Hi, we want a scorpion for the building range: a motorised rod-and-connector kit for children from eight up that builds into a six-legged walking toy. It should walk forwards and backwards at a metre a minute or better on a hard floor, move its tail as it goes, and have pincers you can pose. No steering. It runs on two AA cells (up to 14.5 x 50.5 mm), 3 V and 1.2 W walking. Built and walking, keep it within 300 mm long, 150 wide and 160 high, and under 250 g with cells. We plan on 50,000 a year.

It has to click together with the kits we already sell. Rods are 6.35 and 3.8 mm thick, with a flange and a waist at each end, and sockets sit every 45 degrees. Hubs stand 37.5 mm apart, or the side or diagonal of that square (26.5, 53, 75). The rod for a 37.5 mm step is 17.3 mm long in the large size and 25 mm in the small. The head and sting should take ordinary toy bricks: 4.8 mm studs, 8 mm apart. A child builds it without tools, so no push over 50 N.

We sell online only. It goes out as loose pieces in a mailer 45 mm deep inside, and has to survive a 1 m drop in it. Our last motor toy came back mostly because children held the legs and killed the gears, or put the cells in backwards, so please design for both. EN 71-1 and EN 62115 apply. The maker is a toy moulder: at most eight of the moulds can have side-moving cores, and the people who put the drive unit together don't solder, which is done on a separate bench.

---

## What the legs and hands ask for

At the 250 g limit the toy weighs 0.25 × 9.81 = 2.45 N. The harder load is a child: I take the brief's 50 N push as the force on a held leg. A metre a minute is 17 mm/s.

The range's rods fix the socket floors. They lie (37.5 − 25) / 2 = 6.25 mm from a small hub and (37.5 − 17.3) / 2 = 10.1 mm from a large one.

## Six legs from one turning rod

| Choice | Taken | Alternative, and why it loses |
|---|---|---|
| Leg drive | One cross rod with two cranks, half a turn apart | Gears to four hips 53 mm away need two idlers per hip with 20 mm wheels, all exposed |
| Reduction | Spur, worm, spur: 2.4 × 20 × 3.33 = 160 | Spurs of 4:1 give only 64 in three stages, so they need a fourth, and they don't hold the pose |
| Side frames | 37.5 mm apart | At 53 mm the drive unit is 53 mm across its mounting pegs and misses the 45 mm mailer |
| Cells | One above the other | Side by side they need 2 × 14.5 + 2 × 1.7 = 32.4 mm, and the frames leave 31.5 mm |

The motor box sits between two trusses of large rods. The drive rod crosses it, with hips 53 mm in front and behind. Each crank pin, at 10 mm throw, carries a middle leg and a front link. The top of the middle leg rocks the rear leg and the front link rocks the front leg. The front and rear feet of one side therefore work with the middle foot of the other.

A rear leg swings 31°. Its shin reaches 31 mm below the hip, so the foot sweeps 2 × 31 × sin 15.7° = 17 mm. Two steps a turn give about 34 mm before slip. The middle feet sweep further, so some sliding is certain.

The tail needs no gear. A link, 65 mm between pivots, runs from the top of the left rear leg to the tail's lever and rocks the tail 41°. A 13 g tail, even with its mass 60 mm out, puts 0.13 × 60 / 20 = 0.4 N on the link. A 52.5 mm cross rod brings the lever out to the link's plane, so the link runs straight.

## Torque at the cranks

| At the drive rod | N m |
|---|---|
| Whole 250 g on one crank pin: 2.45 N × 0.010 m | 0.025 |
| Motor at its working point: 0.0007 × 160 × 0.22 | 0.025 |
| Clutch slips | about 0.055 |
| Motor stalled: 0.0035 × 160 × 0.22 | 0.123 |

The 0.22 is the efficiency I allow for the worm and two spur stages. The first line leaves out pivot friction, but the motor can go on to the clutch's limit at 45 % of its stall torque. At the working point, a fifth of stall, a 12,000 rpm motor gives 12,000 × 0.8 / 160 = 60 rpm.

## When a child holds a leg

A worm can't be driven backwards, so a forced leg loads the teeth. 50 N at the toe becomes 50 × 31 / 37.5 = 41 N at the crank pin and about 0.41 N m. On the last gear's 10 mm pitch radius that is 41 N on one tooth: 41 / (3.3 × 0.5 × 0.3) = 83 MPa, more than acetal bears.

The output gear therefore has a hollow hub with two keys on spring fingers. They drive the rod by its flutes and ride over its ribs when overloaded. Friction will spread the slip torque, by my estimate from 0.05 to 0.08 N m. At the top of that a tooth sees about 16 MPa. The keys also let an ordinary rod end through, so the child just pushes the drive rod in.

The hub runs in bushes moulded in the housing, and the worm and the compound gear on 2 mm steel pins. A steel washer at each end takes the worm's thrust. The flutes of the drive rod end at the cranks, which centre it, and the front links pass 1.7 mm outside its ends.

## Joints that small hands can close

Rods snap crosswise into sockets, whose ribs lock in the waist. Most small sockets have lips 0.2 mm deep, which strip from an open-and-shut mould. Those of the large sockets and the seven-way hips are over 0.4 mm deep and don't, so they alternate between the two faces.

Where brick studs and the pegs of the head and sting are pushed home, a round press fit would be too stiff. Those holes have eight flats, of which only two grip, so the wall can spring oval. I expect the hardest push, the head on its bar, to be near 40 N.

## Materials and processes

| Pieces | Material | Process, and what it asks |
|---|---|---|
| Rods, connectors, clips, cranks, spacers, sleeves, caps, claws, eyes, eye bar, sting pin | acetal | Injection moulding; rods part along their length, connectors through their thickness |
| Pinion, compound and output gears | acetal | Injection moulding; slides free the clutch fingers |
| Worm with its spur wheel | PA6 | Injection moulding; two slides form the worm |
| Housing halves, door, slider, head, sting bricks | ABS | Injection moulding; 0.6° draft on walls, housing ribs drawn from the seam |
| Two contact plates, one bridge | phosphor bronze, nickel plated | Stamped and bent from 8 × 0.25 mm strip |
| Switch board | FR4 | Two copper sides |
| Label | PET film | Die cut |

Side-moving cores are needed on five moulds: worm, output gear, claw, head brick and sting brick.

Bought are the 130-size motor, slide switch, resettable fuse, plugs and sockets, steel pins, washers, screws, nut and the coil spring.

## Cells and wires

Raised shoulders stand 0.4 mm proud beside each plus contact, so the flat end of a reversed cell can't touch it. Plus and minus signs are moulded beside both cells. A ribbon pulls the cells out. The door's screw has a waist and a nylon washer, so it stays in the door when loose.

The fuse holds 0.5 A and trips at 1.0 A. The switch crosses the motor's supply for reverse. Leads are soldered on the bench and end in a 2-way and a 3-way plug, which can't be swapped. Four combs hold the motor leads on the left wall, away from the gears.

## Building and service

In the factory the drive, contacts and board are laid in the left half and the leads are plugged in. The right half is guided by four spigots and closed with four screws. Once the child's frame is off and the label is peeled from the seam, undoing them gives access to the motor and board.

The child builds the side frames, presses them on to the box, pushes the drive rod through, adds the spacers and snaps on the cranks. Legs, tail, pincers and head follow.

## Check against the brief

| Target | Verdict |
|---|---|
| 300 mm long | Met: about 255 mm, tail fully back and pincers level |
| 150 mm wide | Met: 134 mm over the pincers |
| 160 mm high | Met: about 140 mm at the top of the tail's swing |
| 250 g | To be weighed; estimate 200 g |
| 1 m a minute, forwards and backwards | To be tested; about 34 mm/s before slip |
| 3 V, 1.2 W | 3 V met; power to be measured, about 0.4 A expected |
| Cells up to 14.5 × 50.5 mm | Length met: 52.5 mm between contacts; the well is 29.15 mm high for 2 × 14.5 = 29 mm, so its tolerances must be worked out |
| Moving tail, posable pincers | Tail met: 41° swing; pincers turn at least 163°, but whether friction keeps them raised while walking is to be tested |
| Range's rods, toy bricks | Met in size; grip to be tested |
| 50 N push | To be tested |
| Built without tools | Open: the battery door has a cross-head screw; the buyer must say whether an adult may fit the cells, or it needs a latch |
| 45 mm mailer | Met: the motor box is 37.5 mm across its pegs |
| 1 m drop, EN 71-1, EN 62115 | To be tested |
| Held legs, reversed cells | Clutch and shoulders fitted; slip torque to be tested |
| Eight moulds with side cores | Met: five |
| No soldering in assembly | Met |
| 50,000 a year | Not shown: 21 four-ways a kit make 1.05 million a year, so the moulds' cavities must be worked out |

Weak spots:
- The feet are bare acetal and may slip on smooth floors. This stays open: if the toy walks under 17 mm/s, the feet need rubber tips.
- The pincers must be raised by hand before walking.
- The tail is driven from the left side only, so that side's crank works harder.
- The clutch depends on friction, and a held leg may snap apart at the knee before it slips. At the slip the toe carries about 0.08 / 0.010 × 37.5 / 31 = 9.7 N in mid-swing, and more near the ends of the swing. The knee's hold against that must be worked out; if it is too weak, the five-way needs the hips' deeper lips.
- The peg seats of the head and sting need cores held to 0.02 mm, which the moulder has yet to confirm.

design.py (build123d, millimetres) builds the pieces and their assembly, and ends with product, the parts list, where each made piece names the folder of its shop programs. Its other words: bodies: what moves as one, the first standing still; joins: how the copies of a body hold; joints: a tree, each at 0 in the pose drawn; flexible: thin and springy; stops: copies that meet at the end of a range; loops: pins that close a linkage; couples: gears, screws, belts and cables; cables: drawn only; order: each copy with the way it comes from, and how far; show: about six seconds of the product at work; limbs: a latch, tab or flap that bends as part of its piece; yearly: how many are made in a year; spec: the ratings, loads, sizes and flows of such a product; drives: what moves each axis; balances: it walks, flies, swims or balances. Part 1 of 3:

FILE: design.py
"""Motorised scorpion: a rod-and-connector building kit on a battery motor box.

The body's own frame has its origin on the drive rod: x is the scorpion's left, y points to the tail, z is up.
Angles in a side plane count from the tail (0) over the top (90) to the head (180).
"""
import functools
import math
from collections import defaultdict
from typing import NamedTuple

from build123d import *


# ---------------------------------------------------------------- sizes: the building system
class Family(NamedTuple):
    """One of the two sizes of rod and socket."""
    rod: float         # rod diameter
    web: float         # width of the four ribs of a shank; a socket's locking ribs bear in the flutes between them
    plain: float       # round length at a rod's end, before the flutes
    thick: float       # connector thickness
    floor: float       # hub centre to the floor of a socket
    depth: float       # socket depth
    half: float        # socket axis to the outside of its arms
    throat: float      # gap between the lips of the arms
    lock_r: float      # radius of the two locking ribs
    lock_off: float    # socket axis to the centre of a locking rib
    bore: float        # hub hole
    wall: float        # spokes and walls
    tip_r: float       # rounding of arm tips and cells


LARGE = Family(rod=6.35, web=2.5, plain=7.2, thick=6.0, floor=10.1, depth=8.6, half=4.7, throat=5.33, lock_r=1.35, lock_off=3.6, bore=6.6, wall=1.3, tip_r=0.6)
SMALL = Family(rod=3.8, web=1.7, plain=4.0, thick=3.8, floor=6.25, depth=5.25, half=2.9, throat=3.32, lock_r=0.8, lock_off=2.18, bore=4.05, wall=0.85, tip_r=0.35)
STAGGERED = SMALL._replace(throat=2.9)      # the seven-way's lips don't strip from its mould, so they alternate, and are deeper to hold as well
CROWNED = SMALL.rod + 0.06  # a small shank's ribs are half-round and run out into its skin: it snaps in crosswise with 15 to 35 N
SOCKET_STEP = 45            # between neighbouring sockets
LEAD_IN = 15                # slope of the faces that guide a rod into the throat
SEAT_PLAY = 0.04            # round a rod's flange
RIB_GRIP, THROAT_GRIP = 0.05, 0.04      # a rod holds each arm of its socket this far open, and turns in it at about 3 N mm
SIDE_PLAY = 0.15            # between neighbours on one rod
GRID = 37.5                 # hub to hub; each other step is the side or the diagonal of its square
SHORT, LONG, DOUBLE = GRID / math.sqrt(2), GRID * math.sqrt(2), 2 * GRID
ACROSS = SMALL.floor + SMALL.rod / 2 + SEAT_PLAY    # hub to a rod that is snapped in crosswise
LAYER = SMALL.thick + SIDE_PLAY                     # pitch of small pieces stacked on a rod
SLOT_PLAY, DETENT_AT, DETENT_R, DETENT_H = 0.06, 3.9, 1.0, 0.3     # slotted hip connectors
ADAPTOR_COLLAR, ADAPTOR_CONE, ADAPTOR_SHARE = 1.6, 2.2, 0.62       # where an adaptor rod steps down
CLIP_STEM, CLIP_ARM = 8.1, 2.0                      # clip: rod centre to the stem's end and to the arms' tips
CAP_D, CAP_L, CAP_SLIT, CAP_SLIT_L, CAP_PROUD, CAP_BEAD_D = 5.9, 7.5, 1.2, 5.4, 0.8, 3.55
CAP_BEAD_AT = CAP_L - CAP_PROUD - SMALL.rod / 2 - SEAT_PLAY
SPACER_D, SPACER_L = 9.4, 4.6
SLEEVE_D = 6.2
CRANK_R, CRANK_ARM, CRANK_RELIEF = 10, 5.5, 1.0     # throw; length of the large arms past the drive rod; length added at the root of all four arms
CRANK_FORK = LARGE._replace(lock_r=2.2, lock_off=4.75)      # low ribs that bear on the edges of the drive rod's flutes
CRANK_HALF, CRANK_NOSE_AT = 3.4, 2.25               # half the width of the small fork; its pin to the centre of the nose that backs it
STUD_D, STUD_H, STUD_PITCH = 4.8, 1.8, 8            # toy brick standard
CRUSH = 0.1                                         # a press seat's flats are this much closer than their pin is thick
STUD_GRIP, PEG_GRIP, HAND_PLAY = 0.1, 0.05, 0.1     # seats that the builder pushes together: two flats are this much closer than a stud or a peg is thick, and the others this much wider
BRICK_H, BRICK_PLAY, BRICK_WALL = 9.6, 0.2, 1.2
DRAFT, SHUT_OFF, LEAD_CHAMFER = 0.6, 3, 0.3         # of walls; of steel that shuts on steel; on pegs and at the mouths of seats

# claw: a chain link with two hooked plates
CLAW_PITCH, CLAW_W, CLAW_PLATE = 14.4, 5.6, 1.2
CLAW_WIDE, CLAW_NARROW = 3.3, 2.1                   # middle to the inside of a plate, at the pin and at the hook
CLAW_STEP, CLAW_WEB = (6.2, 8.0), (8.6, 11.4)       # from the pin: the plates' joggle; the web between them
HOOK_D, HOOK_BORE, HOOK_MOUTH, HOOK_LEAN, HOOK_SHOULDER = 4.4, 2.1, 1.7, 20, 12.2
CLAW_NUB_D, CLAW_NUB_H = 2.2, 0.5

# eyes
EYE_D, EYE_L, EYE_RIM, EYE_HUB_D, EYE_SPOKE, EYE_FLOOR = 19.5, 6.5, 1.9, 9.8, 1.4, 1.4
EYE_NOTCH, EYE_X = 1.4, 13.3
EYE_RING, EYE_GAP, EYE_SLIT = 1.5, 1.0, 1.2         # behind a closed front ring the hub is slit into four free fingers
EYE_BEAD_D, EYE_BEAD = 6.05, (1.4, 4.1, 4.6)        # from the face: start, crest and end of the fingers' bead
BAR_L, PEG_X, PEG_COLLAR_AT, PEG_COLLAR_L, PEG_COLLAR_D, PEG_L = 40, 9.3, 8.9, 1.6, 6.4, 6

# head: x across, y back from the eye bar, z up from it
HEAD_TILT, HEAD_BASE, HEAD_WALL, HEAD_SEAM, LOUVRE_ROOF = 7.2, 3.2, 1.3, 0.1, 2.9
HEAD_ROWS = [  # y, crown's half width and height, cove's half width and height, wing's half width and height
    (-2, 5.0, 5.0, 5.3, 4.6, 5.6, 4.0),
    (2, 7.4, 6.0, 7.8, 5.4, 8.2, 4.6),
    (8, 7.8, 7.8, 8.8, 6.0, 9.8, 5.0),
    (15, 7.8, 9.6, 10.4, 6.5, 13.4, 5.2),
    (23, 7.8, 11.1, 11.6, 7.0, 15.2, 5.4),
    (31, 7.8, 12.3, 12.0, 7.5, 15.2, 5.7),
    (39, 7.8, 12.9, 12.0, 7.9, 15.2, 6.0),
    (47, 7.8, 13.0, 12.0, 8.1, 15.2, 6.2),
    (54, 7.8, 13.0, 12.0, 8.1, 15.2, 6.2)]
HEAD_STUDS, HEAD_HOLES, HEAD_HOLE_D = (42, 50), (30, 46), 5
HEAD_MOUNTS, HEAD_CORES = (14.5, 22.5), (6.6, 8.8)  # studs of the brick under the head, and the tops of their sockets
LOUVRE_X, LOUVRE_W = (1.7, 3.9, 6.1), 1.1
LOUVRE_FLOOR = [(1.5, 4.9), (11, 6.9), (24, 11.4)]  # y, z

# stinger
STING_HOLE_Z, STING_HEAD_D, STING_HEAD_L = 5.8, 5.4, 0.9
STING_PLATE, STING_DROP, STING_RISE, STING_NOSE, STING_TIP, STING_BLEND, STING_EDGE = 3.2, 3.0, 5.0, 15, 1.8, 2, 0.3

# ---------------------------------------------------------------- sizes: the motor box
BOX_HALF, BOX_WALL, BOX_CORNER, BOX_END_R, BOX_CROWN = 14.5, 1.7, 5, 3, 1.2
BOX_ROWS = [(-43, 12.8, -9.5), (-34, 13.6, -16.5), (-22, 15, -19), (-15, 22, -20), (1, 25.5, -21), (74.6, 25.5, -21)]  # y, top, bottom
BOX_FRONT, (BOX_REAR, BOX_TOP, BOX_BOTTOM) = BOX_ROWS[0][0], BOX_ROWS[-1]
GROOVE_FIRST, GROOVE_PITCH, GROOVE_COUNT, GROOVE_W, GROOVE_DEEP = 23.6, 2.2, 23, 0.7, 0.35
LABEL_Y, LABEL_L, LABEL_W, LABEL_T, LABEL_R, LABEL_SUNK, LABEL_PLAY = 47, 44.6, 14.8, 0.25, 0.5, 0.6, 0.2
PAD_D, MOUNT_PEG_D, MOUNT_PEG_L, MOUNT_GRIP = 20, 3.9, 3, 0.05          # pegs pushed into the cells of the white connector: they grip its outer walls and clear its spokes
MOUNT_PEG_AT = LARGE.floor - LARGE.wall - MOUNT_PEG_D / 2 + MOUNT_GRIP
SCREWS = [(70.9, 20.2), (70.9, -15.2), (-38, 7.8), (-12, -14.6)]        # y, z
SCREW_D, SCREW_L, SCREW_HEAD_D, SCREW_HEAD_H, SCREW_SEAT = 2.2, 9.5, 4.2, 1.8, 6.6
SCREW_WELL_D, SCREW_HOLE_D, SCREW_PILOT_D, SCREW_PILOT_L, SCREW_BOSS_D = 4.6, 2.5, 1.8, 7.8, 6.8
SPIGOT_D, SPIGOT_L, SPIGOT_PLAY = 4.4, 4.8, 0.15                        # they guide the halves before the hub or the pin enters
SCREW_TIES, TIE_L = ((1, 1), (1, -1), (-1, 1), (0, -1)), 7              # which way each boss is tied to the walls
RIB, THIN_RIB = 1.4, 1.2

# gear train: u runs along the motor towards its pinion, v is square to it
MODULE, PRESSURE_ANGLE, SHIFT, BACKLASH = 0.5, 20, 0.3, 0.1
PINION_TEETH, SPUR_TEETH, WHEEL_TEETH, SMALL_TEETH, OUTPUT_TEETH = 10, 24, 20, 12, 40
WORM_D, WORM_L, WORM_LEAD, WORM_BACKLASH = 6, 8, math.pi * MODULE, 0.02
RATIO = SPUR_TEETH / PINION_TEETH * WHEEL_TEETH * OUTPUT_TEETH / SMALL_TEETH    # 160 to 1: 75 rpm at the cranks running free, about 60 walking
MOTOR_TORQUE, MOTOR_STALL, EFFICIENCY = 0.0007, 0.0035, 0.22        # N m running and stalled; of the worm and two spur stages
MOTOR_TILT, COMPOUND_ANGLE = 20, 37
COMPOUND_AT = MODULE * (SMALL_TEETH + OUTPUT_TEETH) / 2
COMPOUND_U, COMPOUND_V = COMPOUND_AT * math.cos(math.radians(COMPOUND_ANGLE)), COMPOUND_AT * math.sin(math.radians(COMPOUND_ANGLE))
WORM_V = COMPOUND_V + (MODULE * WHEEL_TEETH + WORM_D) / 2
MOTOR_U, MOTOR_V = -11.2, WORM_V - MODULE * (PINION_TEETH + SPUR_TEETH) / 2
PINION_U, PINION_L, PINION_NOSE_D, SPUR_U, SPUR_L = -8, 4.4, 4, -7, 3
WORM_START, WORM_END, WORM_CORE_D, WORM_MOUTH = SPUR_U - 1, COMPOUND_U + WORM_L / 2, 4.6, 3.8
WHEEL_W, OUTPUT_X, OUTPUT_W, COMPOUND_HALF = 3, 3.7, 3.5, 7.5
GATE_SUNK, THRUST_D = 0.5, 3.4                      # the compound gear's gate lies below its thrust face
WASHER_BORE, WASHER_D, WASHER_T = 2.2, 5, 0.3       # ISO 7089 M2: greased steel takes the worm's thrust at each end
HUB_D, HUB_HALF, HUB_BORE, HUB_MOUTH_D, HUB_SHOULDER, HUB_SHOULDER_D = 8.8, 15.2, 6.5, 7, 10.6, 10.2
PIN_D, WORM_PIN_L, COMPOUND_PIN_L = 2, 28, 22
RUN_PLAY, END_PLAY, GEAR_PLAY, PIN_PLAY = 0.2, 0.2, 0.15, 0.06     # the last two: a gear on its pin, the pin in its seats
FINGER_HALF, FINGER_BACK, FINGER_SLOT = 2.1, 4.9, 0.9               # the output hub's two spring fingers: half their width, axis to their flat back, the slot round them
KEY_R, KEY_TOP, KEY_FLANK, KEY_L, KEY_RAMP = 2.55, 1.4, 42, 4, 30   # the key on each finger: axis to its crest, the crest's width, slope of its flanks; its length, slope of its ends
KEY_AT = FINGER_SLOT + KEY_L / 2 - HUB_SHOULDER
FINGER_LIFT = 3.5                                                   # degrees: a key then rides on a rib
CLUTCH_TORQUE = 0.055                                               # N m at which the keys ride over the drive rod's ribs: under half the stall, over twice the rated torque
WORM_PIN_U = WORM_START - 2.3
MOTOR_D, MOTOR_FLATS, MOTOR_L, MOTOR_CAP, MOTOR_TABS = 20.1, 15.1, 25, 5, 3        # 130 can motor
MOTOR_SHAFT_D, MOTOR_SHAFT_L, MOTOR_BOSS_D, MOTOR_BOSS_H, MOTOR_TAB_X, MOTOR_TAB_T = 2, 9, 6.1, 1.6, 6.6, 0.4
MOTOR_REAR_D, MOTOR_REAR_H, MOTOR_STUB = 10, 2.3, 1.7                              # its rear bearing, and the shaft beyond it
MOTOR_RIBS, NEST_PLAY = (4, 16), 0.05                # cradles, from the can's front
MOTOR_STOP_V, WORM_SEAT_HALF, WORM_SEAT_L = (5.4, 14), 2.5, 4       # stop under the motor's rear bearing; seats of the worm's pin

# supply and switch
CELL_D, CELL_L, CELL_NUB_D, CELL_NUB_H = 14.3, 50.3, 5.1, 1.2          # IEC LR6
CELL_Z, WELL_HALF, WELL_FRONT, WELL_REAR, WELL_TOP, WELL_RIBS = (-11, 3.5), 7.6, 14.3, 67.4, 10.9, (26, 41, 56)
STRIP_T, STRIP_W, STRIP_R, STRIP_WINDOW = 0.25, 8, 0.5, 1.1
CONTACT_HALF, CONTACT_TAG = 4, 4
SPRING_WIRE, SPRING_BASE_D, SPRING_TIP_D, SPRING_FREE = 0.5, 7.5, 4, 6      # about 4 N on the longest cell, 2.5 N on the shortest
SPRING_BITE = 0.2
BRIDGE_Z, BRIDGE_HOOK, BRIDGE_FLAT = 7, 2.5, 7
LEAF_L, LEAF_ANGLE, LEAF_FREE, LIP_L, LIP_ANGLE = 11, 12.5, 9, 3.2, 35      # the bridge's leaf is bent LEAF_FREE further than it sits: about 3 N
SHOULDER_H, MARK_L, MARK_W, MARK_H, MARK_AT = 0.4, 5, 1, 0.4, 7             # shoulders keep a reversed cell off a plus contact; polarity signs
RIBBON_T, RIBBON_W, RIBBON_Y, RIBBON_TAIL = 0.2, 8, 34, 25
DOOR_FRONT, DOOR_SLIDE, DOOR_PLAY, DOOR_RIM_Z, DOOR_RIB = 3, 1.8, 0.15, -17.3, 1.1
DOOR_SCREW_Y, DOOR_HEAD_Z, DOOR_SEAT_Z, DOOR_BOSS_D = 8.2, -18.8, -14.4, 7.8
TONGUE_W, TONGUE_Z = 7, (-19.4, -18.2)
DOOR_SCREW_D, DOOR_SCREW_PITCH, DOOR_SCREW_L, DOOR_SCREW_HEAD_D, DOOR_SCREW_HEAD_H = 2.5, 0.45, 8, 5, 2.1
DOOR_THREAD_L, DOOR_WAIST_D, KEEPER_BORE, KEEPER_D, KEEPER_T = 2.6, 1.8, 1.75, 5, 0.5      # a captive screw, and the retaining washer that grips its waist
NUT_AF, NUT_H, NUT_Z = 5, 2, DOOR_SEAT_Z + THIN_RIB
KNOB_Y, SWITCH_Y, SWITCH_SIZE, SWITCH_THROW, SWITCH_LEVER = 16.6, 20.2, (12.7, 11.4, 6.4), 2, (2, 2, 1.6)
SWITCH_PIN, SWITCH_PITCH, SWITCH_HOLE_D, SWITCH_PLAY, SWITCH_SLOT = (0.6, 1), (4.7, 4.8), 1.4, 0.1, 2.1
SLIDER_PLATE, SLIDER_KNOB, SLIDER_OVERTRAVEL = (16.4, 9, 1.6), (7, 4.4, 3.4), 0.4
SLIDER_Z = BOX_TOP - BOX_WALL - 0.35 - SLIDER_PLATE[2]
SWITCH_TOP = SLIDER_Z - 0.15
BOARD_HALF, BOARD_Y, BOARD_T, BOARD_R, BOARD_PLAY, BOARD_PINS = 11.2, (13.8, 43.7), 1.0, 1, 0.1, 2     # the last: length of the clipped pins
BOARD_TOP, BOARD_RIBS, BOARD_RIB_X = SWITCH_TOP - SWITCH_SIZE[2], (17, 30), 7.6
FUSE_SIZE, FUSE_AT, CAPACITOR_Y = (4.5, 3.2, 1), (3, 29), 29.5              # 1812 chip
XH_PITCH, XH_PIN, XH_HOLE_D, XH_ENDS, XH_H, XH_Y = 2.5, 0.64, 1.0, 4.9, 6.1, (-2.3, 2.2, 9.2)       # JST XH side-entry socket; from its pins: heel, shroud, mouth
PLUG_ENDS, PLUG_H, PLUG_L, PLUG_IN, PLUG_KEY, PLUG_GRIP = 3.2, 4.1, 7.5, 5.3, 0.8, 0.04             # JST XHP plug, held by friction
SOCKET_Y, PLUGS = BOARD_Y[1] - XH_Y[2], {"Supply": (3, 4.3), "Motor": (2, -5.4)}                    # ways, and x: neither fits the other's socket
WIRE_D, WIRE_BEND, COMB_L, COMB_H = 1.0, 4.5, 2, 3
LEAD_V, LEAD_Z = 17.4, (15.7, 18.3)                 # the motor leads' runs: over the cradles, past the gears, beside the board
COMBS = [(-22.4, LEAD_V, MOTOR_TILT), (-9, LEAD_Z[0], 0), (1, LEAD_Z[0], 0), (36, LEAD_Z[1], 0)]    # on the left wall: along, across and tilt of their run

FRAME_X = GRID / 2
PAD_FACE = FRAME_X - LARGE.thick / 2
LEG_X = FRAME_X + SHORT
LINK_X, MIDDLE_X = LEG_X - LAYER, LEG_X + LAYER
SPACER_X = FRAME_X + LARGE.thick / 2 + SIDE_PLAY
CRANK_X = SPACER_X + SPACER_L + SIDE_PLAY + SMALL.thick / 2
SLEEVE_L = LINK_X - CRANK_X - SMALL.thick - 2 * SIDE_PLAY
COUPLER = GRID + ACROSS                             # crank pin to the top pin
FLUTE_END = SMALL.plain + SMALL.thick / 2 + 0.1     # a rod's end to a piece that is snapped across the end of its flutes
CAP_REACH = SMALL.thick / 2 + SIDE_PLAY + CAP_L - CAP_PROUD         # a capped rod's end to the connector behind the cap
FRONT_PIN_X, REAR_PIN_X = {-1: 33, 1: 35.2}, {-1: 30.8, 1: LINK_X - CAP_REACH}   # inner ends of the top pins
DRIVE_ROD_L = round(2 * (CRANK_X + SMALL.thick / 2 + SEAT_PLAY + LARGE.plain), 1)
SPINE_X, TAIL_LINK = 6.2, 65                        # the link, pivot to pivot
LINK_ROD_L = TAIL_LINK - 2 * SMALL.floor
TAIL_ROD_END = LINK_X - SMALL.floor - LINK_ROD_L
CRANK_ANGLE = 308                                   # right crank; the left one stands half a turn on
PINCER_DROOP, TOE_SPLAY = {-1: 41, 1: 35}, 55       # right and left; for walking, the pincers are raised by hand
PINCER_RANGE, HEAD_RANGE = {-1: [-180, 2], 1: [-139, 24]}, 123
ROLL, PITCH, RIDE = 5.1, -1.4, 32.8

X, Y, Z = Vector(1, 0, 0), Vector(0, 1, 0), Vector(0, 0, 1)
UP = (Align.CENTER, Align.CENTER, Align.MIN)
DOWN = (Align.CENTER, Align.CENTER, Align.MAX)


def sin(degrees):
    return math.sin(math.radians(degrees))


def cos(degrees):
    return math.cos(math.radians(degrees))


def tan(degrees):
    return math.tan(math.radians(degrees))


def way(degrees):
    """A direction in a side plane."""
    return Vector(0, cos(degrees), sin(degrees))


# ---------------------------------------------------------------- connectors
def lock_at(f):
    """Socket floor to the locking ribs: here lies a rod's neck, or the centre of a crosswise rod."""
    return f.rod / 2 + SEAT_PLAY


def rib_foot(f):
    """Half the length of a locking rib, where it meets its arm."""
    return math.sqrt(f.lock_r ** 2 - (f.lock_off - lock_at(f)) ** 2)


def throat_at(f):
    """Socket floor to the start of the throat."""
    return 2 * lock_at(f) + rib_foot(f) - f.throat / 2


@functools.cache
def socket_plan(f, length, relief=0.0):
    """A socket seen along the hub, its floor at the origin: flange pocket, two locking ribs, throat. A relief lengthens its arms."""
    side = lock = lock_at(f)
    gap, foot = f.throat / 2, rib_foot(f)
    with BuildSketch() as plan:
        with BuildLine():
            Polyline((lock - foot, side), (-relief, side), (-relief, 0), (length, 0), (length, gap), (throat_at(f), gap), (lock + foot, side))
            ThreePointArc((lock + foot, side), (lock, f.lock_off - f.lock_r), (lock - foot, side))
        make_face()
        mirror(about=Plane.XZ)
        fillet([v for v in plan.vertices().group_by(Axis.X)[0] if abs(v.Y) > gap], f.tip_r + relief * f.tip_r / f.wall)
    return plan.sketch


def socket_zones(f):
    """Start, end and lip side of a large or staggered throat's inner and outer half, for the arm on +Y; the other arm's lips lie on the other face.
    These lips are too deep to strip from the mould, and alternate between the faces"""
    middle, land = (throat_at(f) + f.depth) / 2, f.wall / 5
    return (lock_at(f) + f.lock_r, middle - land, 1), (middle + land, f.depth + 1, -1)


def groove_r(f):
    return f.rod / 2 - THROAT_GRIP


def lip_height(f):
    return math.sqrt(groove_r(f) ** 2 - (f.throat / 2) ** 2)


@functools.cache
def socket_grooves(f):
    """What shapes the arms to the rod: a round groove, its lips and their lead-ins. A small socket has full lips on both faces."""
    gap, out, r, lip = f.throat / 2, f.thick / 2 + 0.2, groove_r(f), lip_height(f)
    mouth, (inner, outer) = gap + (out - lip) * tan(LEAD_IN), socket_zones(f)
    with BuildPart() as grooves:
        if f is SMALL:
            with BuildSketch(Plane.YZ.offset(inner[0])):
                with BuildLine():
                    for arm in (1, -1):
                        Polyline((-arm * gap, arm * lip), (-arm * mouth, arm * out), (arm * mouth, arm * out), (arm * gap, arm * lip))
                        ThreePointArc((arm * gap, arm * lip), (arm * r, 0), (arm * gap, -arm * lip))
                make_face()
            extrude(amount=outer[1] - inner[0], dir=X)
        else:
            for start, end, s in (inner, outer):
                with BuildSketch(Plane.YZ.offset(start)):
                    with BuildLine():
                        for arm in (1, -1):
                            Polyline((-arm * r, 0), (-arm * r, arm * s * out), (arm * mouth, arm * s * out), (arm * gap, arm * s * lip))
                            RadiusArc((arm * gap, arm * s * lip), (arm * r, 0), s * r)
                    make_face()
                extrude(amount=end - start, dir=X)
            with Locations(((inner[1] + outer[0]) / 2, 0)):
                Box(outer[0] - inner[1], 2 * r, 2 * out)
    return grooves.part


@functools.cache
def cell_plan(f, left, right):
    """The opening between hub and socket floor; a spoke bounds it on each side that has a neighbour."""
    with BuildSketch() as cell:
        Rectangle(f.floor - f.wall, 2 * (f.half - f.wall), align=(Align.MIN, Align.CENTER))
        Circle(f.half, mode=Mode.SUBTRACT)
        for s, neighbour in ((1, left), (-1, right)):
            if neighbour:
                with Locations(Rot(0, 0, s * SOCKET_STEP / 2) * Pos(0, s * (f.half - f.wall / 2))):
                    Rectangle(4 * f.floor, 2 * f.half, mode=Mode.SUBTRACT)
        fillet(cell.vertices(), f.tip_r)
    return cell.sketch


@functools.cache
def connector(f, sockets, slotted=False):
    """A flat connector on the XY plane with sockets at the given angles. A slotted one has a slot at 180 in place of its hub hole."""
    reach = f.floor + f.depth
    arms = {a % 360 for a in sockets} | ({180} if slotted else set())
    floors = [Rot(0, 0, a) * Pos(f.floor, 0) for a in sockets]
    plan_of_socket, grooves = socket_plan(f, f.depth + 1), socket_grooves(f)
    cells = [Rot(0, 0, a) * cell_plan(f, (a + SOCKET_STEP) % 360 in arms, (a - SOCKET_STEP) % 360 in arms) for a in sockets if not (slotted and abs(a) == 180 - SOCKET_STEP)]
    with BuildPart() as part:
        with BuildSketch() as plan:
            Circle(f.half)
            with Locations(*[Rot(0, 0, a) for a in arms]):
                Rectangle(reach, 2 * f.half, align=(Align.MIN, Align.CENTER))
            with Locations(*floors):
                add(plan_of_socket, mode=Mode.SUBTRACT)
            if slotted:
                Rectangle(reach + 1, f.thick + SLOT_PLAY, align=(Align.MAX, Align.CENTER), mode=Mode.SUBTRACT)
            notch = f.half / sin(SOCKET_STEP / 2)
            fillet([v for v in plan.vertices() if math.hypot(v.X, v.Y) > reach or abs(math.hypot(v.X, v.Y) - notch) < 1e-3], f.tip_r)
            add(cells, mode=Mode.SUBTRACT)
            if not slotted:
                Circle(f.bore / 2, mode=Mode.SUBTRACT)
        extrude(amount=f.thick / 2, both=True)
        with Locations(*floors):
            add(grooves, mode=Mode.SUBTRACT)
        if slotted:  # a detent clicks into the cell of the mating connector
            with Locations(Plane((-DETENT_AT, (f.thick + SLOT_PLAY) / 2, 0), z_dir=-Y)):
                Cone(DETENT_R, DETENT_R / 5, DETENT_H, align=UP)
    return part.part


def fan(count, first=0):
    return tuple(first + k * SOCKET_STEP for k in range(count))


SOCKETS = {"large_eight_way": fan(8), "large_four_way": fan(4), "end_connector": fan(1), "two_way": fan(2), "corner_connector": fan(3), "four_way": fan(4),
           "five_way": fan(5), "straight_connector": (0, 180), "slotted_seven_way": fan(7, -135), "slotted_four_way": fan(4)}


def make_large_eight_way():
    return connector(LARGE, SOCKETS["large_eight_way"])


def make_large_four_way():
    return connector(LARGE, SOCKETS["large_four_way"])


def make_end_connector():
    return connector(SMALL, SOCKETS["end_connector"])


def make_two_way():
    return connector(SMALL, SOCKETS["two_way"])


def make_corner_connector():
    return connector(SMALL, SOCKETS["corner_connector"])


def make_four_way():
    return connector(SMALL, SOCKETS["four_way"])


def make_five_way():
    return connector(SMALL, SOCKETS["five_way"])


def make_straight_connector():
    return connector(SMALL, SOCKETS["straight_connector"])


def make_slotted_seven_way():
    return connector(STAGGERED, SOCKETS["slotted_seven_way"], slotted=True)


def make_slotted_four_way():
    return connector(SMALL, SOCKETS["slotted_four_way"], slotted=True)


# ---------------------------------------------------------------- rods
@functools.cache
def rod_end(f, length):
    """Flange, neck and round grip along +X, the socket's floor at the origin."""
    r, lock, neck = f.rod / 2, lock_at(f), f.lock_off - f.lock_r + RIB_GRIP
    foot, edge = rib_foot(f), f.tip_r / 2
    with BuildPart() as end:
        with BuildSketch():
            with BuildLine():
                Polyline((lock - foot, r), (SEAT_PLAY + edge, r), (SEAT_PLAY, r - edge), (SEAT_PLAY, 0), (length, 0), (length, r), (lock + foot, r))
                ThreePointArc((lock + foot, r), (lock, neck), (lock - foot, r))
            make_face()
        revolve(axis=Axis.X)
    return end.part


def flutes(f, start, end):
    """The flutes that leave a shank its four ribs."""
    with BuildPart() as cut:
        with BuildSketch(Plane.YZ.offset(start)):
            Rectangle(f.rod + f.web, f.rod + f.web)
            for a in (0, 90):
                SlotOverall(CROWNED if f is SMALL else 3 * f.rod, f.web, rotation=a, mode=Mode.SUBTRACT)
        extrude(amount=end - start)
    return cut.part


def rod(f, length, plain=None):
    plain = plain or f.plain
    with BuildPart() as part:
        add(rod_end(f, length / 2))
        mirror(about=Plane.YZ.offset(length / 2))
        if length > 2 * f.plain + f.rod:
            add(flutes(f, plain, length - plain), mode=Mode.SUBTRACT)
    return part.part


def make_black_rod():
    """It is the axle of the front and rear legs, and stays round for the whole depth of its sockets."""
    return rod(SMALL, SHORT - 2 * SMALL.floor, SMALL.depth)


def make_yellow_rod():
    return rod(SMALL, GRID - 2 * SMALL.floor)


def make_grey_rod():
    return rod(SMALL, LONG - 2 * SMALL.floor)


def make_red_rod():
    return rod(SMALL, DOUBLE - 2 * SMALL.floor)


def make_large_green_rod():
    with BuildPart() as part:
        length = GRID - 2 * LARGE.floor
        add(rod(LARGE, length))
        add(flutes(LARGE, length / 2 - LARGE.web, length / 2 + LARGE.web), mode=Mode.SUBTRACT)
    return part.part


def make_large_white_rod():
    return rod(LARGE, LONG - 2 * LARGE.floor)


def make_drive_rod():
    """A rod with ordinary ends. Its flutes end at the cranks, which centre it between the spacers: the front links pass 1.7 outside it."""
    return rod(LARGE, DRIVE_ROD_L)


def adaptor(span):
    """A rod with a large end at the origin and a small end."""
    length = span - LARGE.floor - SMALL.floor
    step = max(LARGE.depth + ADAPTOR_COLLAR, length * ADAPTOR_SHARE)
    with BuildPart() as part:
        add(rod_end(LARGE, step))
        with Locations(Plane.YZ.offset(step)):
            Cone(LARGE.rod / 2, SMALL.rod / 2, ADAPTOR_CONE, align=UP)
        with Locations(Pos(length, 0) * Rot(0, 0, 180)):
            add(rod_end(SMALL, length - step - ADAPTOR_CONE))
        if span > GRID:
            add(flutes(LARGE, LARGE.plain, step - ADAPTOR_COLLAR), mode=Mode.SUBTRACT)
            add(flutes(SMALL, step + ADAPTOR_CONE, length - SMALL.plain), mode=Mode.SUBTRACT)
        else:  # cored out from one side
            start = lock_at(LARGE) + LARGE.lock_r + LARGE.wall
            with BuildSketch(Plane.XY.offset(-LARGE.rod / 2)):
                with Locations(((start + step) / 2, 0)):
                    SlotOverall(step - start, LARGE.web)
            extrude(amount=LARGE.rod - LARGE.web, taper=DRAFT, mode=Mode.SUBTRACT)
    return part.part


def make_red_adaptor():
    return adaptor(GRID)


def make_lime_adaptor():
    return adaptor(LONG)


def make_link_rod():
    """The tail's straight link, and in grey its cross rod."""
    return rod(SMALL, LINK_ROD_L)


# ---------------------------------------------------------------- clips, caps, spacers, claws
def make_clip():
    """Snaps across a small rod at the origin; its stem, along -X, is a rod end."""
    back = lock_at(SMALL) + SMALL.wall
    with BuildPart() as part:
        with BuildSketch() as plan:
            with Locations((-back, 0)):
                Rectangle(back + CLIP_ARM, 2 * SMALL.half, align=(Align.MIN, Align.CENTER))
            with Locations((-lock_at(SMALL), 0)):
                add(socket_plan(SMALL, SMALL.depth), mode=Mode.SUBTRACT)
            fillet([v for v in plan.vertices() if v.X > CLIP_ARM - 0.01 or v.X < 0.01 - back], SMALL.tip_r)
        extrude(amount=SMALL.thick / 2, both=True)
        with Locations((-CLIP_STEM, 0)):
            add(rod_end(SMALL, CLIP_STEM - back - 0.3))
        with Locations(Plane.YZ.offset(-back - 0.3)):
            Cone(SMALL.rod / 2, SMALL.rod / 2 - 0.3, 0.3, align=UP)
    return part.part


def make_crank():
    """Snaps across the drive rod at the origin and across the crank pin on +X, each with about 30 N. The nose keeps the pin from tilting under a leg."""
    large_back, small_back = lock_at(LARGE) + CRANK_RELIEF, CRANK_R - lock_at(SMALL) - CRANK_RELIEF
    tip, nose = CRANK_R + CLIP_ARM + 1, CRANK_R - CRANK_NOSE_AT
    with BuildPart() as part:
        with BuildSketch() as plan:
            half = [(-CRANK_ARM, LARGE.half - 0.5), (0, LARGE.half + 0.2), (large_back - 0.5, LARGE.half + 0.2), (small_back + 1, CRANK_HALF), (tip, CRANK_HALF - 0.3)]
            Polygon(*[(x, -y) for x, y in half], *half[::-1], align=None)
            fillet([v for v in plan.vertices() if -1 < v.X < tip - 1], 3)
            with Locations(Pos(lock_at(LARGE), 0) * Rot(0, 0, 180)):
                add(socket_plan(CRANK_FORK, 2 * LARGE.depth, CRANK_RELIEF), mode=Mode.SUBTRACT)
            with Locations((CRANK_R - lock_at(SMALL), 0)):
                add(socket_plan(SMALL, 2 * SMALL.depth, CRANK_RELIEF), mode=Mode.SUBTRACT)
            fillet([v for v in plan.vertices() if v.X < 0.01 - CRANK_ARM or v.X > tip - 0.01], LARGE.tip_r)
            with Locations(((small_back + nose) / 2, 0)):
                SlotCenterToCenter(nose - small_back, 2 * SMALL.lock_r)
        extrude(amount=SMALL.thick / 2, both=True)
    return part.part


def make_end_cap():
    """Stands on z = 0; the rod enters from below, and the beads of its four fingers, ramped both ways, snap into the rod's neck."""
    r, bead, lean = SMALL.bore / 2, CAP_BEAD_AT, tan(DRAFT)
    with BuildPart() as part:
        with BuildSketch(Plane.XZ) as section:
            Polygon((r + 0.05, 0), (CAP_D / 2 + 0.05, 0), (CAP_D / 2 + 0.05 - CAP_L * lean, CAP_L), (r - 0.03, CAP_L), (r - 0.05, bead + 0.9),
                    (CAP_BEAD_D / 2, bead + 0.5), (CAP_BEAD_D / 2, bead - 0.3), (r, bead - 0.9), align=None)
            fillet(section.vertices().group_by(Axis.Y)[-1].sort_by(Axis.X)[-1], 0.5)
        revolve(axis=Axis.Z)
        for plane in (Plane.XZ, Plane.YZ):
            with BuildSketch(plane):
                with Locations((0, CAP_L + 0.1)):
                    Trapezoid(CAP_SLIT + 0.2, CAP_SLIT_L, 89, rotation=180, align=(Align.CENTER, Align.MIN))
            extrude(amount=CAP_D, both=True, mode=Mode.SUBTRACT)
    return part.part


def bush(outer, bore, length):
    """A plain ring about z = 0, drafted from its middle, with a lead-in at each mouth."""
    lean, edge = length / 2 * tan(DRAFT), 0.2
    with BuildPart() as part:
        with BuildSketch(Plane.XZ):
            half = [(outer / 2 - lean, length / 2), (bore / 2 + lean + edge, length / 2), (bore / 2 + lean, length / 2 - edge)]
            Polygon((outer / 2, 0), *half, (bore / 2, 0), *[(r, -z) for r, z in half[::-1]], align=None)
        revolve(axis=Axis.Z)
    return part.part


def make_spacer():
    return bush(SPACER_D, LARGE.bore, SPACER_L)


def make_sleeve():
    return bush(SLEEVE_D, SMALL.bore, SLEEVE_L)


def make_claw():
    """Its pin stands on the origin and snaps across a socket; the hooks lie on +X and open to +Y."""
    top, hook = CLAW_WIDE + CLAW_PLATE, (CLAW_PITCH, (HOOK_D - CLAW_W) / 2)
    with BuildPart() as part:
        with BuildSketch() as plan:
            Circle(CLAW_W / 2)
            Polygon((0, -CLAW_W / 2), (CLAW_PITCH, -CLAW_W / 2), hook, (HOOK_SHOULDER, CLAW_W / 2), (0, CLAW_W / 2), align=None)
            with Locations(hook):
                Circle(HOOK_D / 2)
                Circle(HOOK_BORE / 2, mode=Mode.SUBTRACT)
                Rectangle(HOOK_MOUTH, CLAW_W, rotation=HOOK_LEAN, align=(Align.CENTER, Align.MIN), mode=Mode.SUBTRACT)
            fillet([v for v in plan.vertices() if v.X > CLAW_WEB[0] and v.Y > hook[1] + HOOK_BORE / 2], SMALL.tip_r)
        extrude(amount=top, both=True)
        with BuildSketch(Plane.XZ):  # both plates, seen from their edge
            middle = [(-CLAW_W, CLAW_WIDE), (CLAW_STEP[0], CLAW_WIDE), (CLAW_STEP[1], CLAW_NARROW), (CLAW_PITCH + HOOK_D, CLAW_NARROW)]
            Polygon(*[(x - CLAW_PLATE / 3, z) for x, z in middle], *[(x, z + CLAW_PLATE) for x, z in middle[::-1]], align=None)
            mirror(about=Plane.XZ)
        extrude(amount=CLAW_W, both=True, mode=Mode.INTERSECT)
        with Locations((sum(CLAW_WEB) / 2, 0)):
            Box(CLAW_WEB[1] - CLAW_WEB[0], CLAW_PLATE, 2 * CLAW_NARROW)
        with BuildSketch():  # the pin has a rod's half-round ribs, and the two flutes in which the socket locks
            crowns = (CROWNED - SMALL.web) / math.sqrt(2)
            with GridLocations(crowns, 1, 2, 1):
                SlotCenterToCenter(crowns, SMALL.web, rotation=90)
        extrude(amount=CLAW_WIDE, both=True)
        with Locations(*[Plane((0, 0, s * top), z_dir=(0, 0, s)) for s in (1, -1)]):
            Cone(CLAW_NUB_D / 2, CLAW_NUB_D / 3, CLAW_NUB_H, align=UP)
    return part.part


# ---------------------------------------------------------------- eyes, head and stinger
def studs(places):
    """Brick studs with a rounded top edge, standing on the given points."""
    with BuildPart() as stud:
        Cylinder(STUD_D / 2, STUD_H, align=UP)
        fillet(stud.edges().sort_by(Axis.Z)[-1], 0.3)
    return [Pos(p) * stud.part for p in places]


def press_seat(d, length):
    """A hole from z = 0 up, with six flats that give where the pin touches them"""
    with BuildPart() as seat:
        with BuildSketch():
            RegularPolygon((d - CRUSH) / 2, 6, major_radius=False)
        extrude(amount=length)
    return seat.part


def hand_seat(d, length, grip):
    """A hole from z = 0 up with eight flats, of which the two across x grip the pin: its wall springs oval, so that a child can push it on"""
    with BuildPart() as seat:
        with BuildSketch():
            RegularPolygon((d + HAND_PLAY) / 2, 8, major_radius=False, rotation=22.5)
            Rectangle(d - grip, 2 * d, mode=Mode.INTERSECT)
        extrude(amount=length)
    return seat.part


def stud_socket():
    """Grips a stud that enters from z = 0, behind a lead-in."""
    with BuildPart() as socket:
        add(hand_seat(STUD_D, STUD_H + BRICK_PLAY, STUD_GRIP))
        Cone(STUD_D / 2 + LEAD_CHAMFER / 2, STUD_D / 2 - LEAD_CHAMFER / 2, LEAD_CHAMFER, align=UP)
    return socket.part


def eye_relief():
    """From the back: a gap round the hub and a slit behind each spoke."""
    deep, hub_r = EYE_L - EYE_RING, EYE_HUB_D / 2 - 0.2
    with BuildPart() as relief:
        with Locations((0, 0, -EYE_L)):
            Cone(hub_r + EYE_GAP + deep * tan(SHUT_OFF), hub_r + EYE_GAP, deep, align=UP)
            Cone(hub_r, hub_r + deep * tan(DRAFT), deep, align=UP, mode=Mode.SUBTRACT)
        with BuildSketch(Plane.XY.offset(-EYE_L)):
            with PolarLocations(EYE_HUB_D / 2, 4):
                Rectangle(2 * EYE_GAP + 0.2, EYE_SLIT, align=(Align.MAX, Align.CENTER))
        extrude(amount=deep, taper=DRAFT)
    return relief.part


def make_eye():
    """A wheel hub, its face on z = 0; the beads of its four fingers snap into the neck of a large rod end."""
    r, lean, (start, crest, end) = LARGE.rod / 2 + SEAT_PLAY, EYE_L * tan(DRAFT), EYE_BEAD
    with BuildPart() as part:
        with BuildSketch(Plane.XZ) as section:
            Polygon((r, 0), (r, -start), (EYE_BEAD_D / 2, -crest), (r, -end), (r + 0.05, 0.4 - EYE_L), (r + 0.4, -EYE_L), (EYE_D / 2, -EYE_L), (EYE_D / 2 - lean, 0), align=None)
            fillet(section.vertices().group_by(Axis.Y)[-1].sort_by(Axis.X)[-1], 0.6)
        revolve(axis=Axis.Z)
        with BuildSketch() as pockets:
            Circle(EYE_D / 2 - EYE_RIM)
            Circle(EYE_HUB_D / 2, mode=Mode.SUBTRACT)
            for a in (0, 90):
                Rectangle(EYE_D, EYE_SPOKE, rotation=a, mode=Mode.SUBTRACT)
            fillet(pockets.vertices(), 0.4)
        extrude(amount=EYE_FLOOR - EYE_L, taper=DRAFT, mode=Mode.SUBTRACT)
        for a in (0, 90):  # a notch at each spoke
            with BuildSketch():
                Rectangle(LARGE.rod + EYE_NOTCH, EYE_NOTCH, rotation=a)
            extrude(amount=-EYE_RING, taper=DRAFT, mode=Mode.SUBTRACT)
        add(eye_relief(), mode=Mode.SUBTRACT)
    return part.part


def make_eye_bar():
    """A small rod along X with two collared pegs along +Y that plug into the head."""
    with BuildPart() as part:
        with Locations((-BAR_L / 2, 0)):
            add(rod(SMALL, BAR_L))
        for s in (1, -1):
            with Locations(Pos(s * PEG_X, 0) * Rot(0, 0, 90)):
                with Locations(Plane.YZ.offset(SMALL.web / 2)):
                    Cylinder(SMALL.rod / 2 - 0.05, PEG_COLLAR_AT - SMALL.web / 2, align=UP)
                add(flutes(SMALL, SMALL.rod / 2 + 0.3, PEG_COLLAR_AT), mode=Mode.SUBTRACT)
                with Locations(Plane.YZ.offset(PEG_COLLAR_AT)):
                    Cylinder(PEG_COLLAR_D / 2 - 0.1, PEG_COLLAR_L, align=UP)
                    Cylinder(SMALL.rod / 2, PEG_COLLAR_L + PEG_L, align=UP)
        chamfer(part.edges().group_by(Axis.Y)[-1], LEAD_CHAMFER)
    return part.part


BRICK_FRONT = PEG_COLLAR_AT + PEG_COLLAR_L


def make_head_brick():
    """Takes the eye bar's pegs and carries both head shells"""
    length, rear = 2 * STUD_PITCH, BRICK_FRONT + 2 * STUD_PITCH
    with BuildPart() as part:
        with BuildSketch(Plane.XZ.offset(-BRICK_FRONT)):
            SlotOverall(2 * (PEG_X + HEAD_BASE), 2 * HEAD_BASE)
        extrude(amount=-length)
        add(studs([(s * STUD_PITCH / 2, y, HEAD_BASE) for s in (1, -1) for y in HEAD_MOUNTS]))
        with BuildSketch(Plane.XY.offset(-HEAD_BASE)):
            with Locations((0, BRICK_FRONT + length / 2)):
                RectangleRounded(2 * (PEG_X - HEAD_BASE), length - 2 * BRICK_WALL, 0.6)
        extrude(amount=2 * HEAD_BASE - BRICK_WALL, taper=DRAFT, mode=Mode.SUBTRACT)
        add(peg_bores(), mode=Mode.SUBTRACT)
        add(peg_reliefs(rear), mode=Mode.SUBTRACT)
    return part.part


def peg_bores():
    with BuildPart() as bores:
        with Locations(*[Plane((s * PEG_X, BRICK_FRONT, 0), x_dir=Z, z_dir=Y) for s in (1, -1)]):
            add(hand_seat(SMALL.rod, PEG_L + 0.5, PEG_GRIP))
    return bores.part


def peg_reliefs(rear):
    start = BRICK_FRONT + PEG_L + 0.5 + BRICK_WALL
    with BuildPart() as reliefs:
        with BuildSketch(Plane.XY.offset(-HEAD_BASE - 0.5)):
            with Locations(*[(s * (PEG_X - 0.3), (start + rear - BRICK_WALL) / 2) for s in (1, -1)]):
                RectangleRounded(HEAD_BASE, rear - BRICK_WALL - start, 0.6)
        extrude(amount=1.5 * HEAD_BASE + 0.5, taper=DRAFT)
    return reliefs.part


def head_loft(rows, wall=0.0):
    """The left head shell's skin, whose flank is a cove from crown to wing, or with a wall the room under it."""
    sections = []
    for y, crown_x, crown_z, cove_x, cove_z, wing_x, wing_z in rows:
        roof = wall and (LOUVRE_ROOF if y < LOUVRE_FLOOR[-1][0] else wall + 0.3)
        seam, base = HEAD_SEAM + wall, HEAD_BASE - wall
        points = [(seam, base), (wing_x - wall, base), (wing_x - wall - 0.1, wing_z - wall), (cove_x - 0.7 * wall, cove_z - wall),
                  (crown_x - 0.6 * wall, crown_z - roof), (seam + (crown_z - base) * tan(DRAFT), crown_z - roof)]
        corners = [Vector(x, y, z) for x, z in points]
        cove = Wire([Edge.make_three_point_arc(*corners[2:5]), *Wire.make_polygon([*corners[4:], *corners[:3]], close=False).edges()])
        sections.append(Wire.make_polygon(corners) if wall else cove)
    return Solid.make_loft(sections)


def head_end(wall=0.0):
    """The plane of the head's drafted rear face, its normal to the back."""
    return Plane((0, HEAD_ROWS[-1][0] - 0.1 - wall, HEAD_BASE), z_dir=way(DRAFT + 0.4))


def head_holes():
    with BuildPart() as holes:
        with Locations(*[(0, y, HEAD_BASE - 1) for y in HEAD_HOLES]):
            Cone(HEAD_HOLE_D / 2 - 0.15, HEAD_HOLE_D / 2, 12, align=UP)
    return holes.part


@functools.cache
def head_shell():
    top = HEAD_ROWS[-1][2]
    with BuildPart() as room:
        add(head_loft(HEAD_ROWS[2:], HEAD_WALL))
        split(bisect_by=head_end(HEAD_WALL), keep=Keep.BOTTOM)
        with BuildSketch() as solid:  # what stays solid round the stud sockets and the holes
            with Locations((0, HEAD_HOLES[0] - HEAD_HOLE_D / 2 - BRICK_WALL)):
                Rectangle(STUD_PITCH + STUD_D + 2 * BRICK_WALL, HEAD_HOLES[0], align=(Align.CENTER, Align.MAX))
                Rectangle(HEAD_HOLE_D, 2 * BRICK_WALL)
        extrude(amount=top, taper=-DRAFT, mode=Mode.SUBTRACT)
        with Locations(*[(0, y, 0) for y in HEAD_HOLES]):
            Cone(HEAD_HOLE_D / 2 + BRICK_WALL, HEAD_HOLE_D / 2 + BRICK_WALL + 0.2, top, align=UP, mode=Mode.SUBTRACT)
    with BuildPart() as part:
        add(head_loft(HEAD_ROWS))
        split(bisect_by=head_end(), keep=Keep.BOTTOM)
        add(room.part, mode=Mode.SUBTRACT)
        for y, z in zip(HEAD_MOUNTS, HEAD_CORES):
            with Locations((STUD_PITCH / 2, y, HEAD_BASE)):
                add(stud_socket(), mode=Mode.SUBTRACT)
                Cone(STUD_D / 2 - 0.2, STUD_D / 2 - 0.3, z - HEAD_BASE, align=UP, mode=Mode.SUBTRACT)
        for y in HEAD_STUDS:
            with Locations((STUD_PITCH / 2, y, top - 0.4)):
                Cylinder(STUD_D / 2, 0.4, align=UP)
        add(studs([(STUD_PITCH / 2, y, top) for y in HEAD_STUDS]))
        add(head_holes(), mode=Mode.SUBTRACT)
        for x in LOUVRE_X:
            with BuildSketch(Plane.YZ.offset(x)):
                with BuildLine():
                    ThreePointArc(*LOUVRE_FLOOR)
                    Polyline(LOUVRE_FLOOR[-1], (LOUVRE_FLOOR[-1][0], top + 1), (LOUVRE_FLOOR[0][0] - 1, top + 1), LOUVRE_FLOOR[0])
                make_face()
            extrude(amount=LOUVRE_W / 2, both=True, mode=Mode.SUBTRACT)
    return part.part


def make_left_head_shell():
    return head_shell()


def make_right_head_shell():
    with BuildPart() as part:
        add(head_shell().mirror(Plane.YZ))
    return part.part

BRICK_W = STUD_PITCH - BRICK_PLAY


def stinger_bore(out=0.0):
    with BuildPart() as bore:
        with Locations(Plane((0, -BRICK_W / 2 - out, STING_HOLE_Z), x_dir=X, z_dir=Y)):
            add(hand_seat(SMALL.rod, BRICK_W + out, PEG_GRIP))
            add(hand_seat(STING_HEAD_D, STING_HEAD_L + out, PEG_GRIP))
    return bore.part


def make_stinger_brick():
    """A two-stud brick with a cross hole, standing on z = 0."""
    half = STUD_PITCH - BRICK_PLAY / 2 - BRICK_WALL
    with BuildPart() as part:
        with BuildSketch():
            RectangleRounded(STUD_PITCH + BRICK_W, BRICK_W, 0.5)
        extrude(amount=BRICK_H, taper=DRAFT)
        add(studs([(s * STUD_PITCH / 2, 0, BRICK_H) for s in (1, -1)]))
        with BuildSketch():
            RectangleRounded(2 * half, BRICK_W - 2 * BRICK_WALL, 0.5)
        extrude(amount=STING_HOLE_Z - STING_HEAD_D / 2 - BRICK_WALL, taper=DRAFT, mode=Mode.SUBTRACT)
        inner = STING_HEAD_D / 2 + BRICK_WALL / 2
        with BuildSketch():
            with Locations(*[(s * (half - 0.2 + inner) / 2, 0) for s in (1, -1)]):
                Rectangle(half - 0.2 - inner, BRICK_W - 2 * BRICK_WALL - 0.6)
        extrude(amount=BRICK_H - BRICK_WALL, taper=DRAFT, mode=Mode.SUBTRACT)
        add(stinger_bore(), mode=Mode.SUBTRACT)
    return part.part


def make_stinger_slope():
    """A curved slope brick; its plate sits on a stud at the origin, and its nose points to -Y."""
    step, tip, low = -BRICK_W / 2 - BRICK_PLAY, -BRICK_W / 2 - STING_NOSE, -STING_DROP
    crest, shoulder, point = (step - 1.5, STING_RISE), (step - 0.55 * STING_NOSE, STING_RISE - 2.2), (tip + STING_TIP * tan(2 * DRAFT), low + STING_TIP)
    with BuildPart() as plan:
        with BuildSketch(Plane.XY.offset(low)):
            with Locations((0, BRICK_W / 2)):
                RectangleRounded(BRICK_W, BRICK_W - tip, 0.4, align=(Align.CENTER, Align.MAX))
        extrude(amount=BRICK_H, taper=DRAFT)
    with BuildPart() as room:
        with BuildSketch(Plane.XY.offset(low)):
            with Locations((0, (step + tip + 1.5) / 2)):
                RectangleRounded(BRICK_W - 2 * BRICK_WALL, step - tip - 1.5 - 2 * BRICK_WALL, 0.4)
        extrude(amount=BRICK_H, taper=DRAFT)
        with BuildSketch(Plane.YZ):
            Polygon((step, low), *[(y, z - 1.6) for y, z in ((step, STING_RISE), crest, shoulder, point)], (tip, low), align=None)
        extrude(amount=BRICK_W, both=True, mode=Mode.INTERSECT)
    with BuildPart() as part:
        with BuildSketch(Plane.YZ) as side:
            with BuildLine():
                Polyline(point, (tip, low), (step, low), (step + 0.1, 0), (BRICK_W / 2, 0), (BRICK_W / 2, STING_PLATE), (step + 0.1, STING_PLATE), (step, STING_RISE), crest)
                ThreePointArc(crest, shoulder, point)
            make_face()
            fillet(side.vertices().sort_by(Axis.X)[1], STING_BLEND)
        extrude(amount=BRICK_W, both=True)
        add(plan.part, mode=Mode.INTERSECT)
        fillet([e for e in part.edges() if abs(e.center().X) > BRICK_W / 4 and e.center().Z > low + STING_EDGE and e.center().Y < crest[0]], STING_EDGE)
        add(room.part, mode=Mode.SUBTRACT)
        add(studs([(0, 0, STING_PLATE)]))
        add(stud_socket(), mode=Mode.SUBTRACT)
    return part.part


def make_stinger_pin():
    """A small rod end with a head that holds the stinger against its socket."""
    length = SMALL.depth + BRICK_W - STING_HEAD_L
    with BuildPart() as part:
        add(rod_end(SMALL, length))
        with Locations(Plane.YZ.offset(length)):
            Cylinder(STING_HEAD_D / 2, STING_HEAD_L, align=UP)
    return part.part


# ---------------------------------------------------------------- motor box
GEAR_PLANE = Rot(0, 0, MOTOR_TILT)      # u, v within a sketch on the side plane


def uv(u, v, x=0.0):
    return X * x + way(MOTOR_TILT) * u + way(MOTOR_TILT + 90) * v


COMPOUND = uv(COMPOUND_U, COMPOUND_V)


def along_u(u, v):
    """A place whose z runs along the motor, with its x across the box."""
    return Location(Plane(uv(u, v), x_dir=X, z_dir=way(MOTOR_TILT)))


def box_outline(y, top, bottom, inset=0.0):
    """Half of the box's section: a crowned top, a rounded shoulder, a flat side and a half-round belly."""
    half, r, belly = BOX_HALF - inset, BOX_CORNER - inset, bottom + BOX_HALF
    centre = Vector(half - r, y, top - inset - (half - r) * tan(BOX_CROWN) - r / cos(BOX_CROWN))
    shoulder = [centre + Vector(cos(a), 0, sin(a)) * r for a in (90 - BOX_CROWN, 45, 0)]
    keel = [Vector(half * cos(a), y, belly + half * sin(a)) for a in (0, -45, -90)]
    return [Edge.make_line((0, y, top - inset), shoulder[0]), Edge.make_three_point_arc(*shoulder), Edge.make_line(shoulder[-1], keel[0]), Edge.make_three_point_arc(*keel)]


@functools.cache
def box_body(inset=0.0):
    """The left half of the box's skin, or of what lies an inset within it."""
    outlines = [box_outline(*row, inset) for row in BOX_ROWS]
    with BuildPart() as part:
        add(Solid.make_loft([Wire([*edges, Edge.make_line(edges[-1] @ 1, edges[0] @ 0)]) for edges in outlines], ruled=True))
        for y, s in ((BOX_FRONT + inset + 0.01, -1), (BOX_REAR - inset - 0.01, 1)):
            end = Plane((0, y, 0), z_dir=(sin(BOX_CROWN), s * cos(BOX_CROWN), 0))
            split(bisect_by=end, keep=Keep.BOTTOM)
            fillet([e for e in part.faces().sort_by(Axis.Y)[-(s > 0)].edges() if e.center().X > 0.1], BOX_END_R - inset)
    return part.part


def rib(y0, y1, z0, z1, start=0.0, frame=Location(), lead=False):
    """A drafted rib that stands on the side wall and ends at x = start, with a lead-in if something slides over its edge."""
    with BuildPart() as part:
        with BuildSketch(Plane.YZ.offset(start)):
            with Locations(frame * Pos((y0 + y1) / 2, (z0 + z1) / 2)):
                Rectangle(abs(y1 - y0), abs(z1 - z0))
        extrude(amount=BOX_HALF - start, taper=-DRAFT)
        if lead:
            chamfer(part.faces().sort_by(Axis.X)[0].edges(), LEAD_CHAMFER)
    return part.part


def post(y, z, d, start, end=BOX_HALF, draft=DRAFT):
    """A boss or a hole across the box; d is its diameter at x = start."""
    with BuildPart() as part:
        with BuildSketch(Plane.YZ.offset(start)):
            with Locations((y, z)):
                Circle(d / 2)
        extrude(amount=end - start, taper=-draft)
    return part.part


def slab(x, y0, y1, z0, z1, draft=DRAFT):
    """A window or pocket from the parting plane to x."""
    with BuildPart() as part:
        with BuildSketch(Plane.YZ):
            with Locations(((y0 + y1) / 2, (z0 + z1) / 2)):
                Rectangle(abs(y1 - y0), abs(z1 - z0))
        extrude(amount=x, taper=draft)
    return part.part


def cross_hole(y, z, d, start, end, draft=0.0):
    """A hole across the box, and the lead-in at its mouth."""
    return [post(y, z, d, start, end, -draft), post(y, z, d + 2 * LEAD_CHAMFER, start, start + 2 * LEAD_CHAMFER, -45)]


def flare(y0, y1, z0, z1):
    """The lead-in of a pocket that opens on the parting plane."""
    return slab(1.5 * LEAD_CHAMFER, y0 - LEAD_CHAMFER, y1 + LEAD_CHAMFER, z0 - LEAD_CHAMFER, z1 + LEAD_CHAMFER, 45)


def pocket(x, *sides):
    return [slab(x, *sides, 0), flare(*sides)]


def motor_outline(width, length, draft=0.0):
    """The flat-sided can, or with a draft its nest, whose flats open towards the seam."""
    flat, reach = (MOTOR_FLATS + width - MOTOR_D) / 2, 0.4 * width
    with BuildPart() as part:
        with BuildSketch():
            Circle(width / 2)
            side = [(width, flat - (width - reach) * tan(draft)), (0, flat + reach * tan(draft)), (-width, flat - (width - reach) * tan(draft))]
            Polygon(*side, *[(-x, -y) for x, y in side], align=None, mode=Mode.INTERSECT)
        extrude(amount=-length)
    return part.part


def window(x, y0, y1, floor, outside):
    """An opening from the seam to x. Its ends lean, so that the mould's halves can shut on each other there."""
    lean, s = x * tan(SHUT_OFF), math.copysign(1, outside - floor)
    with BuildPart() as part:
        for at, grow, low in ((0, lean, floor - s * x * tan(DRAFT)), (x, 0, floor)):
            with BuildSketch(Plane.YZ.offset(at)):
                with Locations(((y0 + y1) / 2, (low + outside + s * grow) / 2)):
                    Rectangle(y1 - y0 + 2 * grow, abs(outside + s * grow - low))
        loft(ruled=True)
    return part.part


def label_recess():
    half = LABEL_L / 2 + LABEL_PLAY
    return window(LABEL_W / 2 + LABEL_PLAY, LABEL_Y - half, LABEL_Y + half, BOX_TOP - LABEL_SUNK + LABEL_W / 4 * tan(DRAFT), BOX_TOP + BOX_WALL)


def box_windows():
    """The openings for the battery door, the cells, the door's boss and the slider's knob."""
    front, knob = DOOR_FRONT - DOOR_SLIDE, SLIDER_KNOB[1] / 2 + RUN_PLAY
    return [window(WELL_HALF, front, WELL_REAR, DOOR_RIM_Z - WELL_HALF * tan(DRAFT), BOX_BOTTOM - BOX_WALL),
            slab(WELL_HALF, WELL_FRONT, WELL_REAR, DOOR_RIM_Z - 1, DOOR_SEAT_Z), slab(WELL_HALF, front, WELL_FRONT - RIB, DOOR_RIM_Z - 1, DOOR_SEAT_Z),
            window(SLIDER_KNOB[0] / 2 + SWITCH_THROW + SLIDER_OVERTRAVEL, KNOB_Y - knob, KNOB_Y + knob, SLIDER_Z + SLIDER_PLATE[2], BOX_TOP + BOX_WALL)]


def screw_wells():
    return [post(y, z, SCREW_WELL_D, SCREW_SEAT, BOX_HALF + 1) for y, z in SCREWS]


def screw_bosses(wells):
    """Four bosses, each tied to the nearest walls."""
    d = SCREW_BOSS_D if wells else SCREW_WELL_D
    half, ribs = d / 2 - 0.3, [post(y, z, d, 0) for y, z in SCREWS]
    for (y, z), (dy, dz) in zip(SCREWS, SCREW_TIES):
        if dy:
            ribs.append(rib(y, y + dy * TIE_L, z - dz * half, z + dz * (TIE_L if wells else half)))
        if wells or not dy:
            ribs.append(rib(y - half, y + half, z, z + dz * TIE_L))
    return ribs


def drive_ribs():
    """Bushes of the output gear, seats of the gear pins, and the motor's two cradles and two stops."""
    cradle, tail_end, thrust = MOTOR_FLATS / 2 + RIB, MOTOR_U - MOTOR_L - END_PLAY, WASHER_T + END_PLAY
    tilted = [(MOTOR_U + NEST_PLAY, WORM_START - thrust, WORM_V - WORM_SEAT_HALF, WORM_V + WORM_SEAT_HALF),
              (WORM_END + thrust, WORM_END + thrust + WORM_SEAT_L, WORM_V - WORM_SEAT_HALF, WORM_V + TIE_L),
              *[(MOTOR_U - u, MOTOR_U - u - RIB, MOTOR_V - cradle, MOTOR_V + cradle) for u in MOTOR_RIBS],
              (MOTOR_U + NEST_PLAY, MOTOR_U + RIB, MOTOR_V - MOTOR_SHAFT_D, WORM_V)]
    return [post(0, 0, HUB_D + 2 * BOX_WALL, HUB_SHOULDER + END_PLAY), post(COMPOUND.Y, COMPOUND.Z, PIN_D + 2 * RIB, COMPOUND_HALF + END_PLAY),
            *[rib(*sides, frame=GEAR_PLANE) for sides in tilted], rib(tail_end, tail_end - RIB, *[MOTOR_V - v for v in MOTOR_STOP_V], frame=GEAR_PLANE, lead=True)]
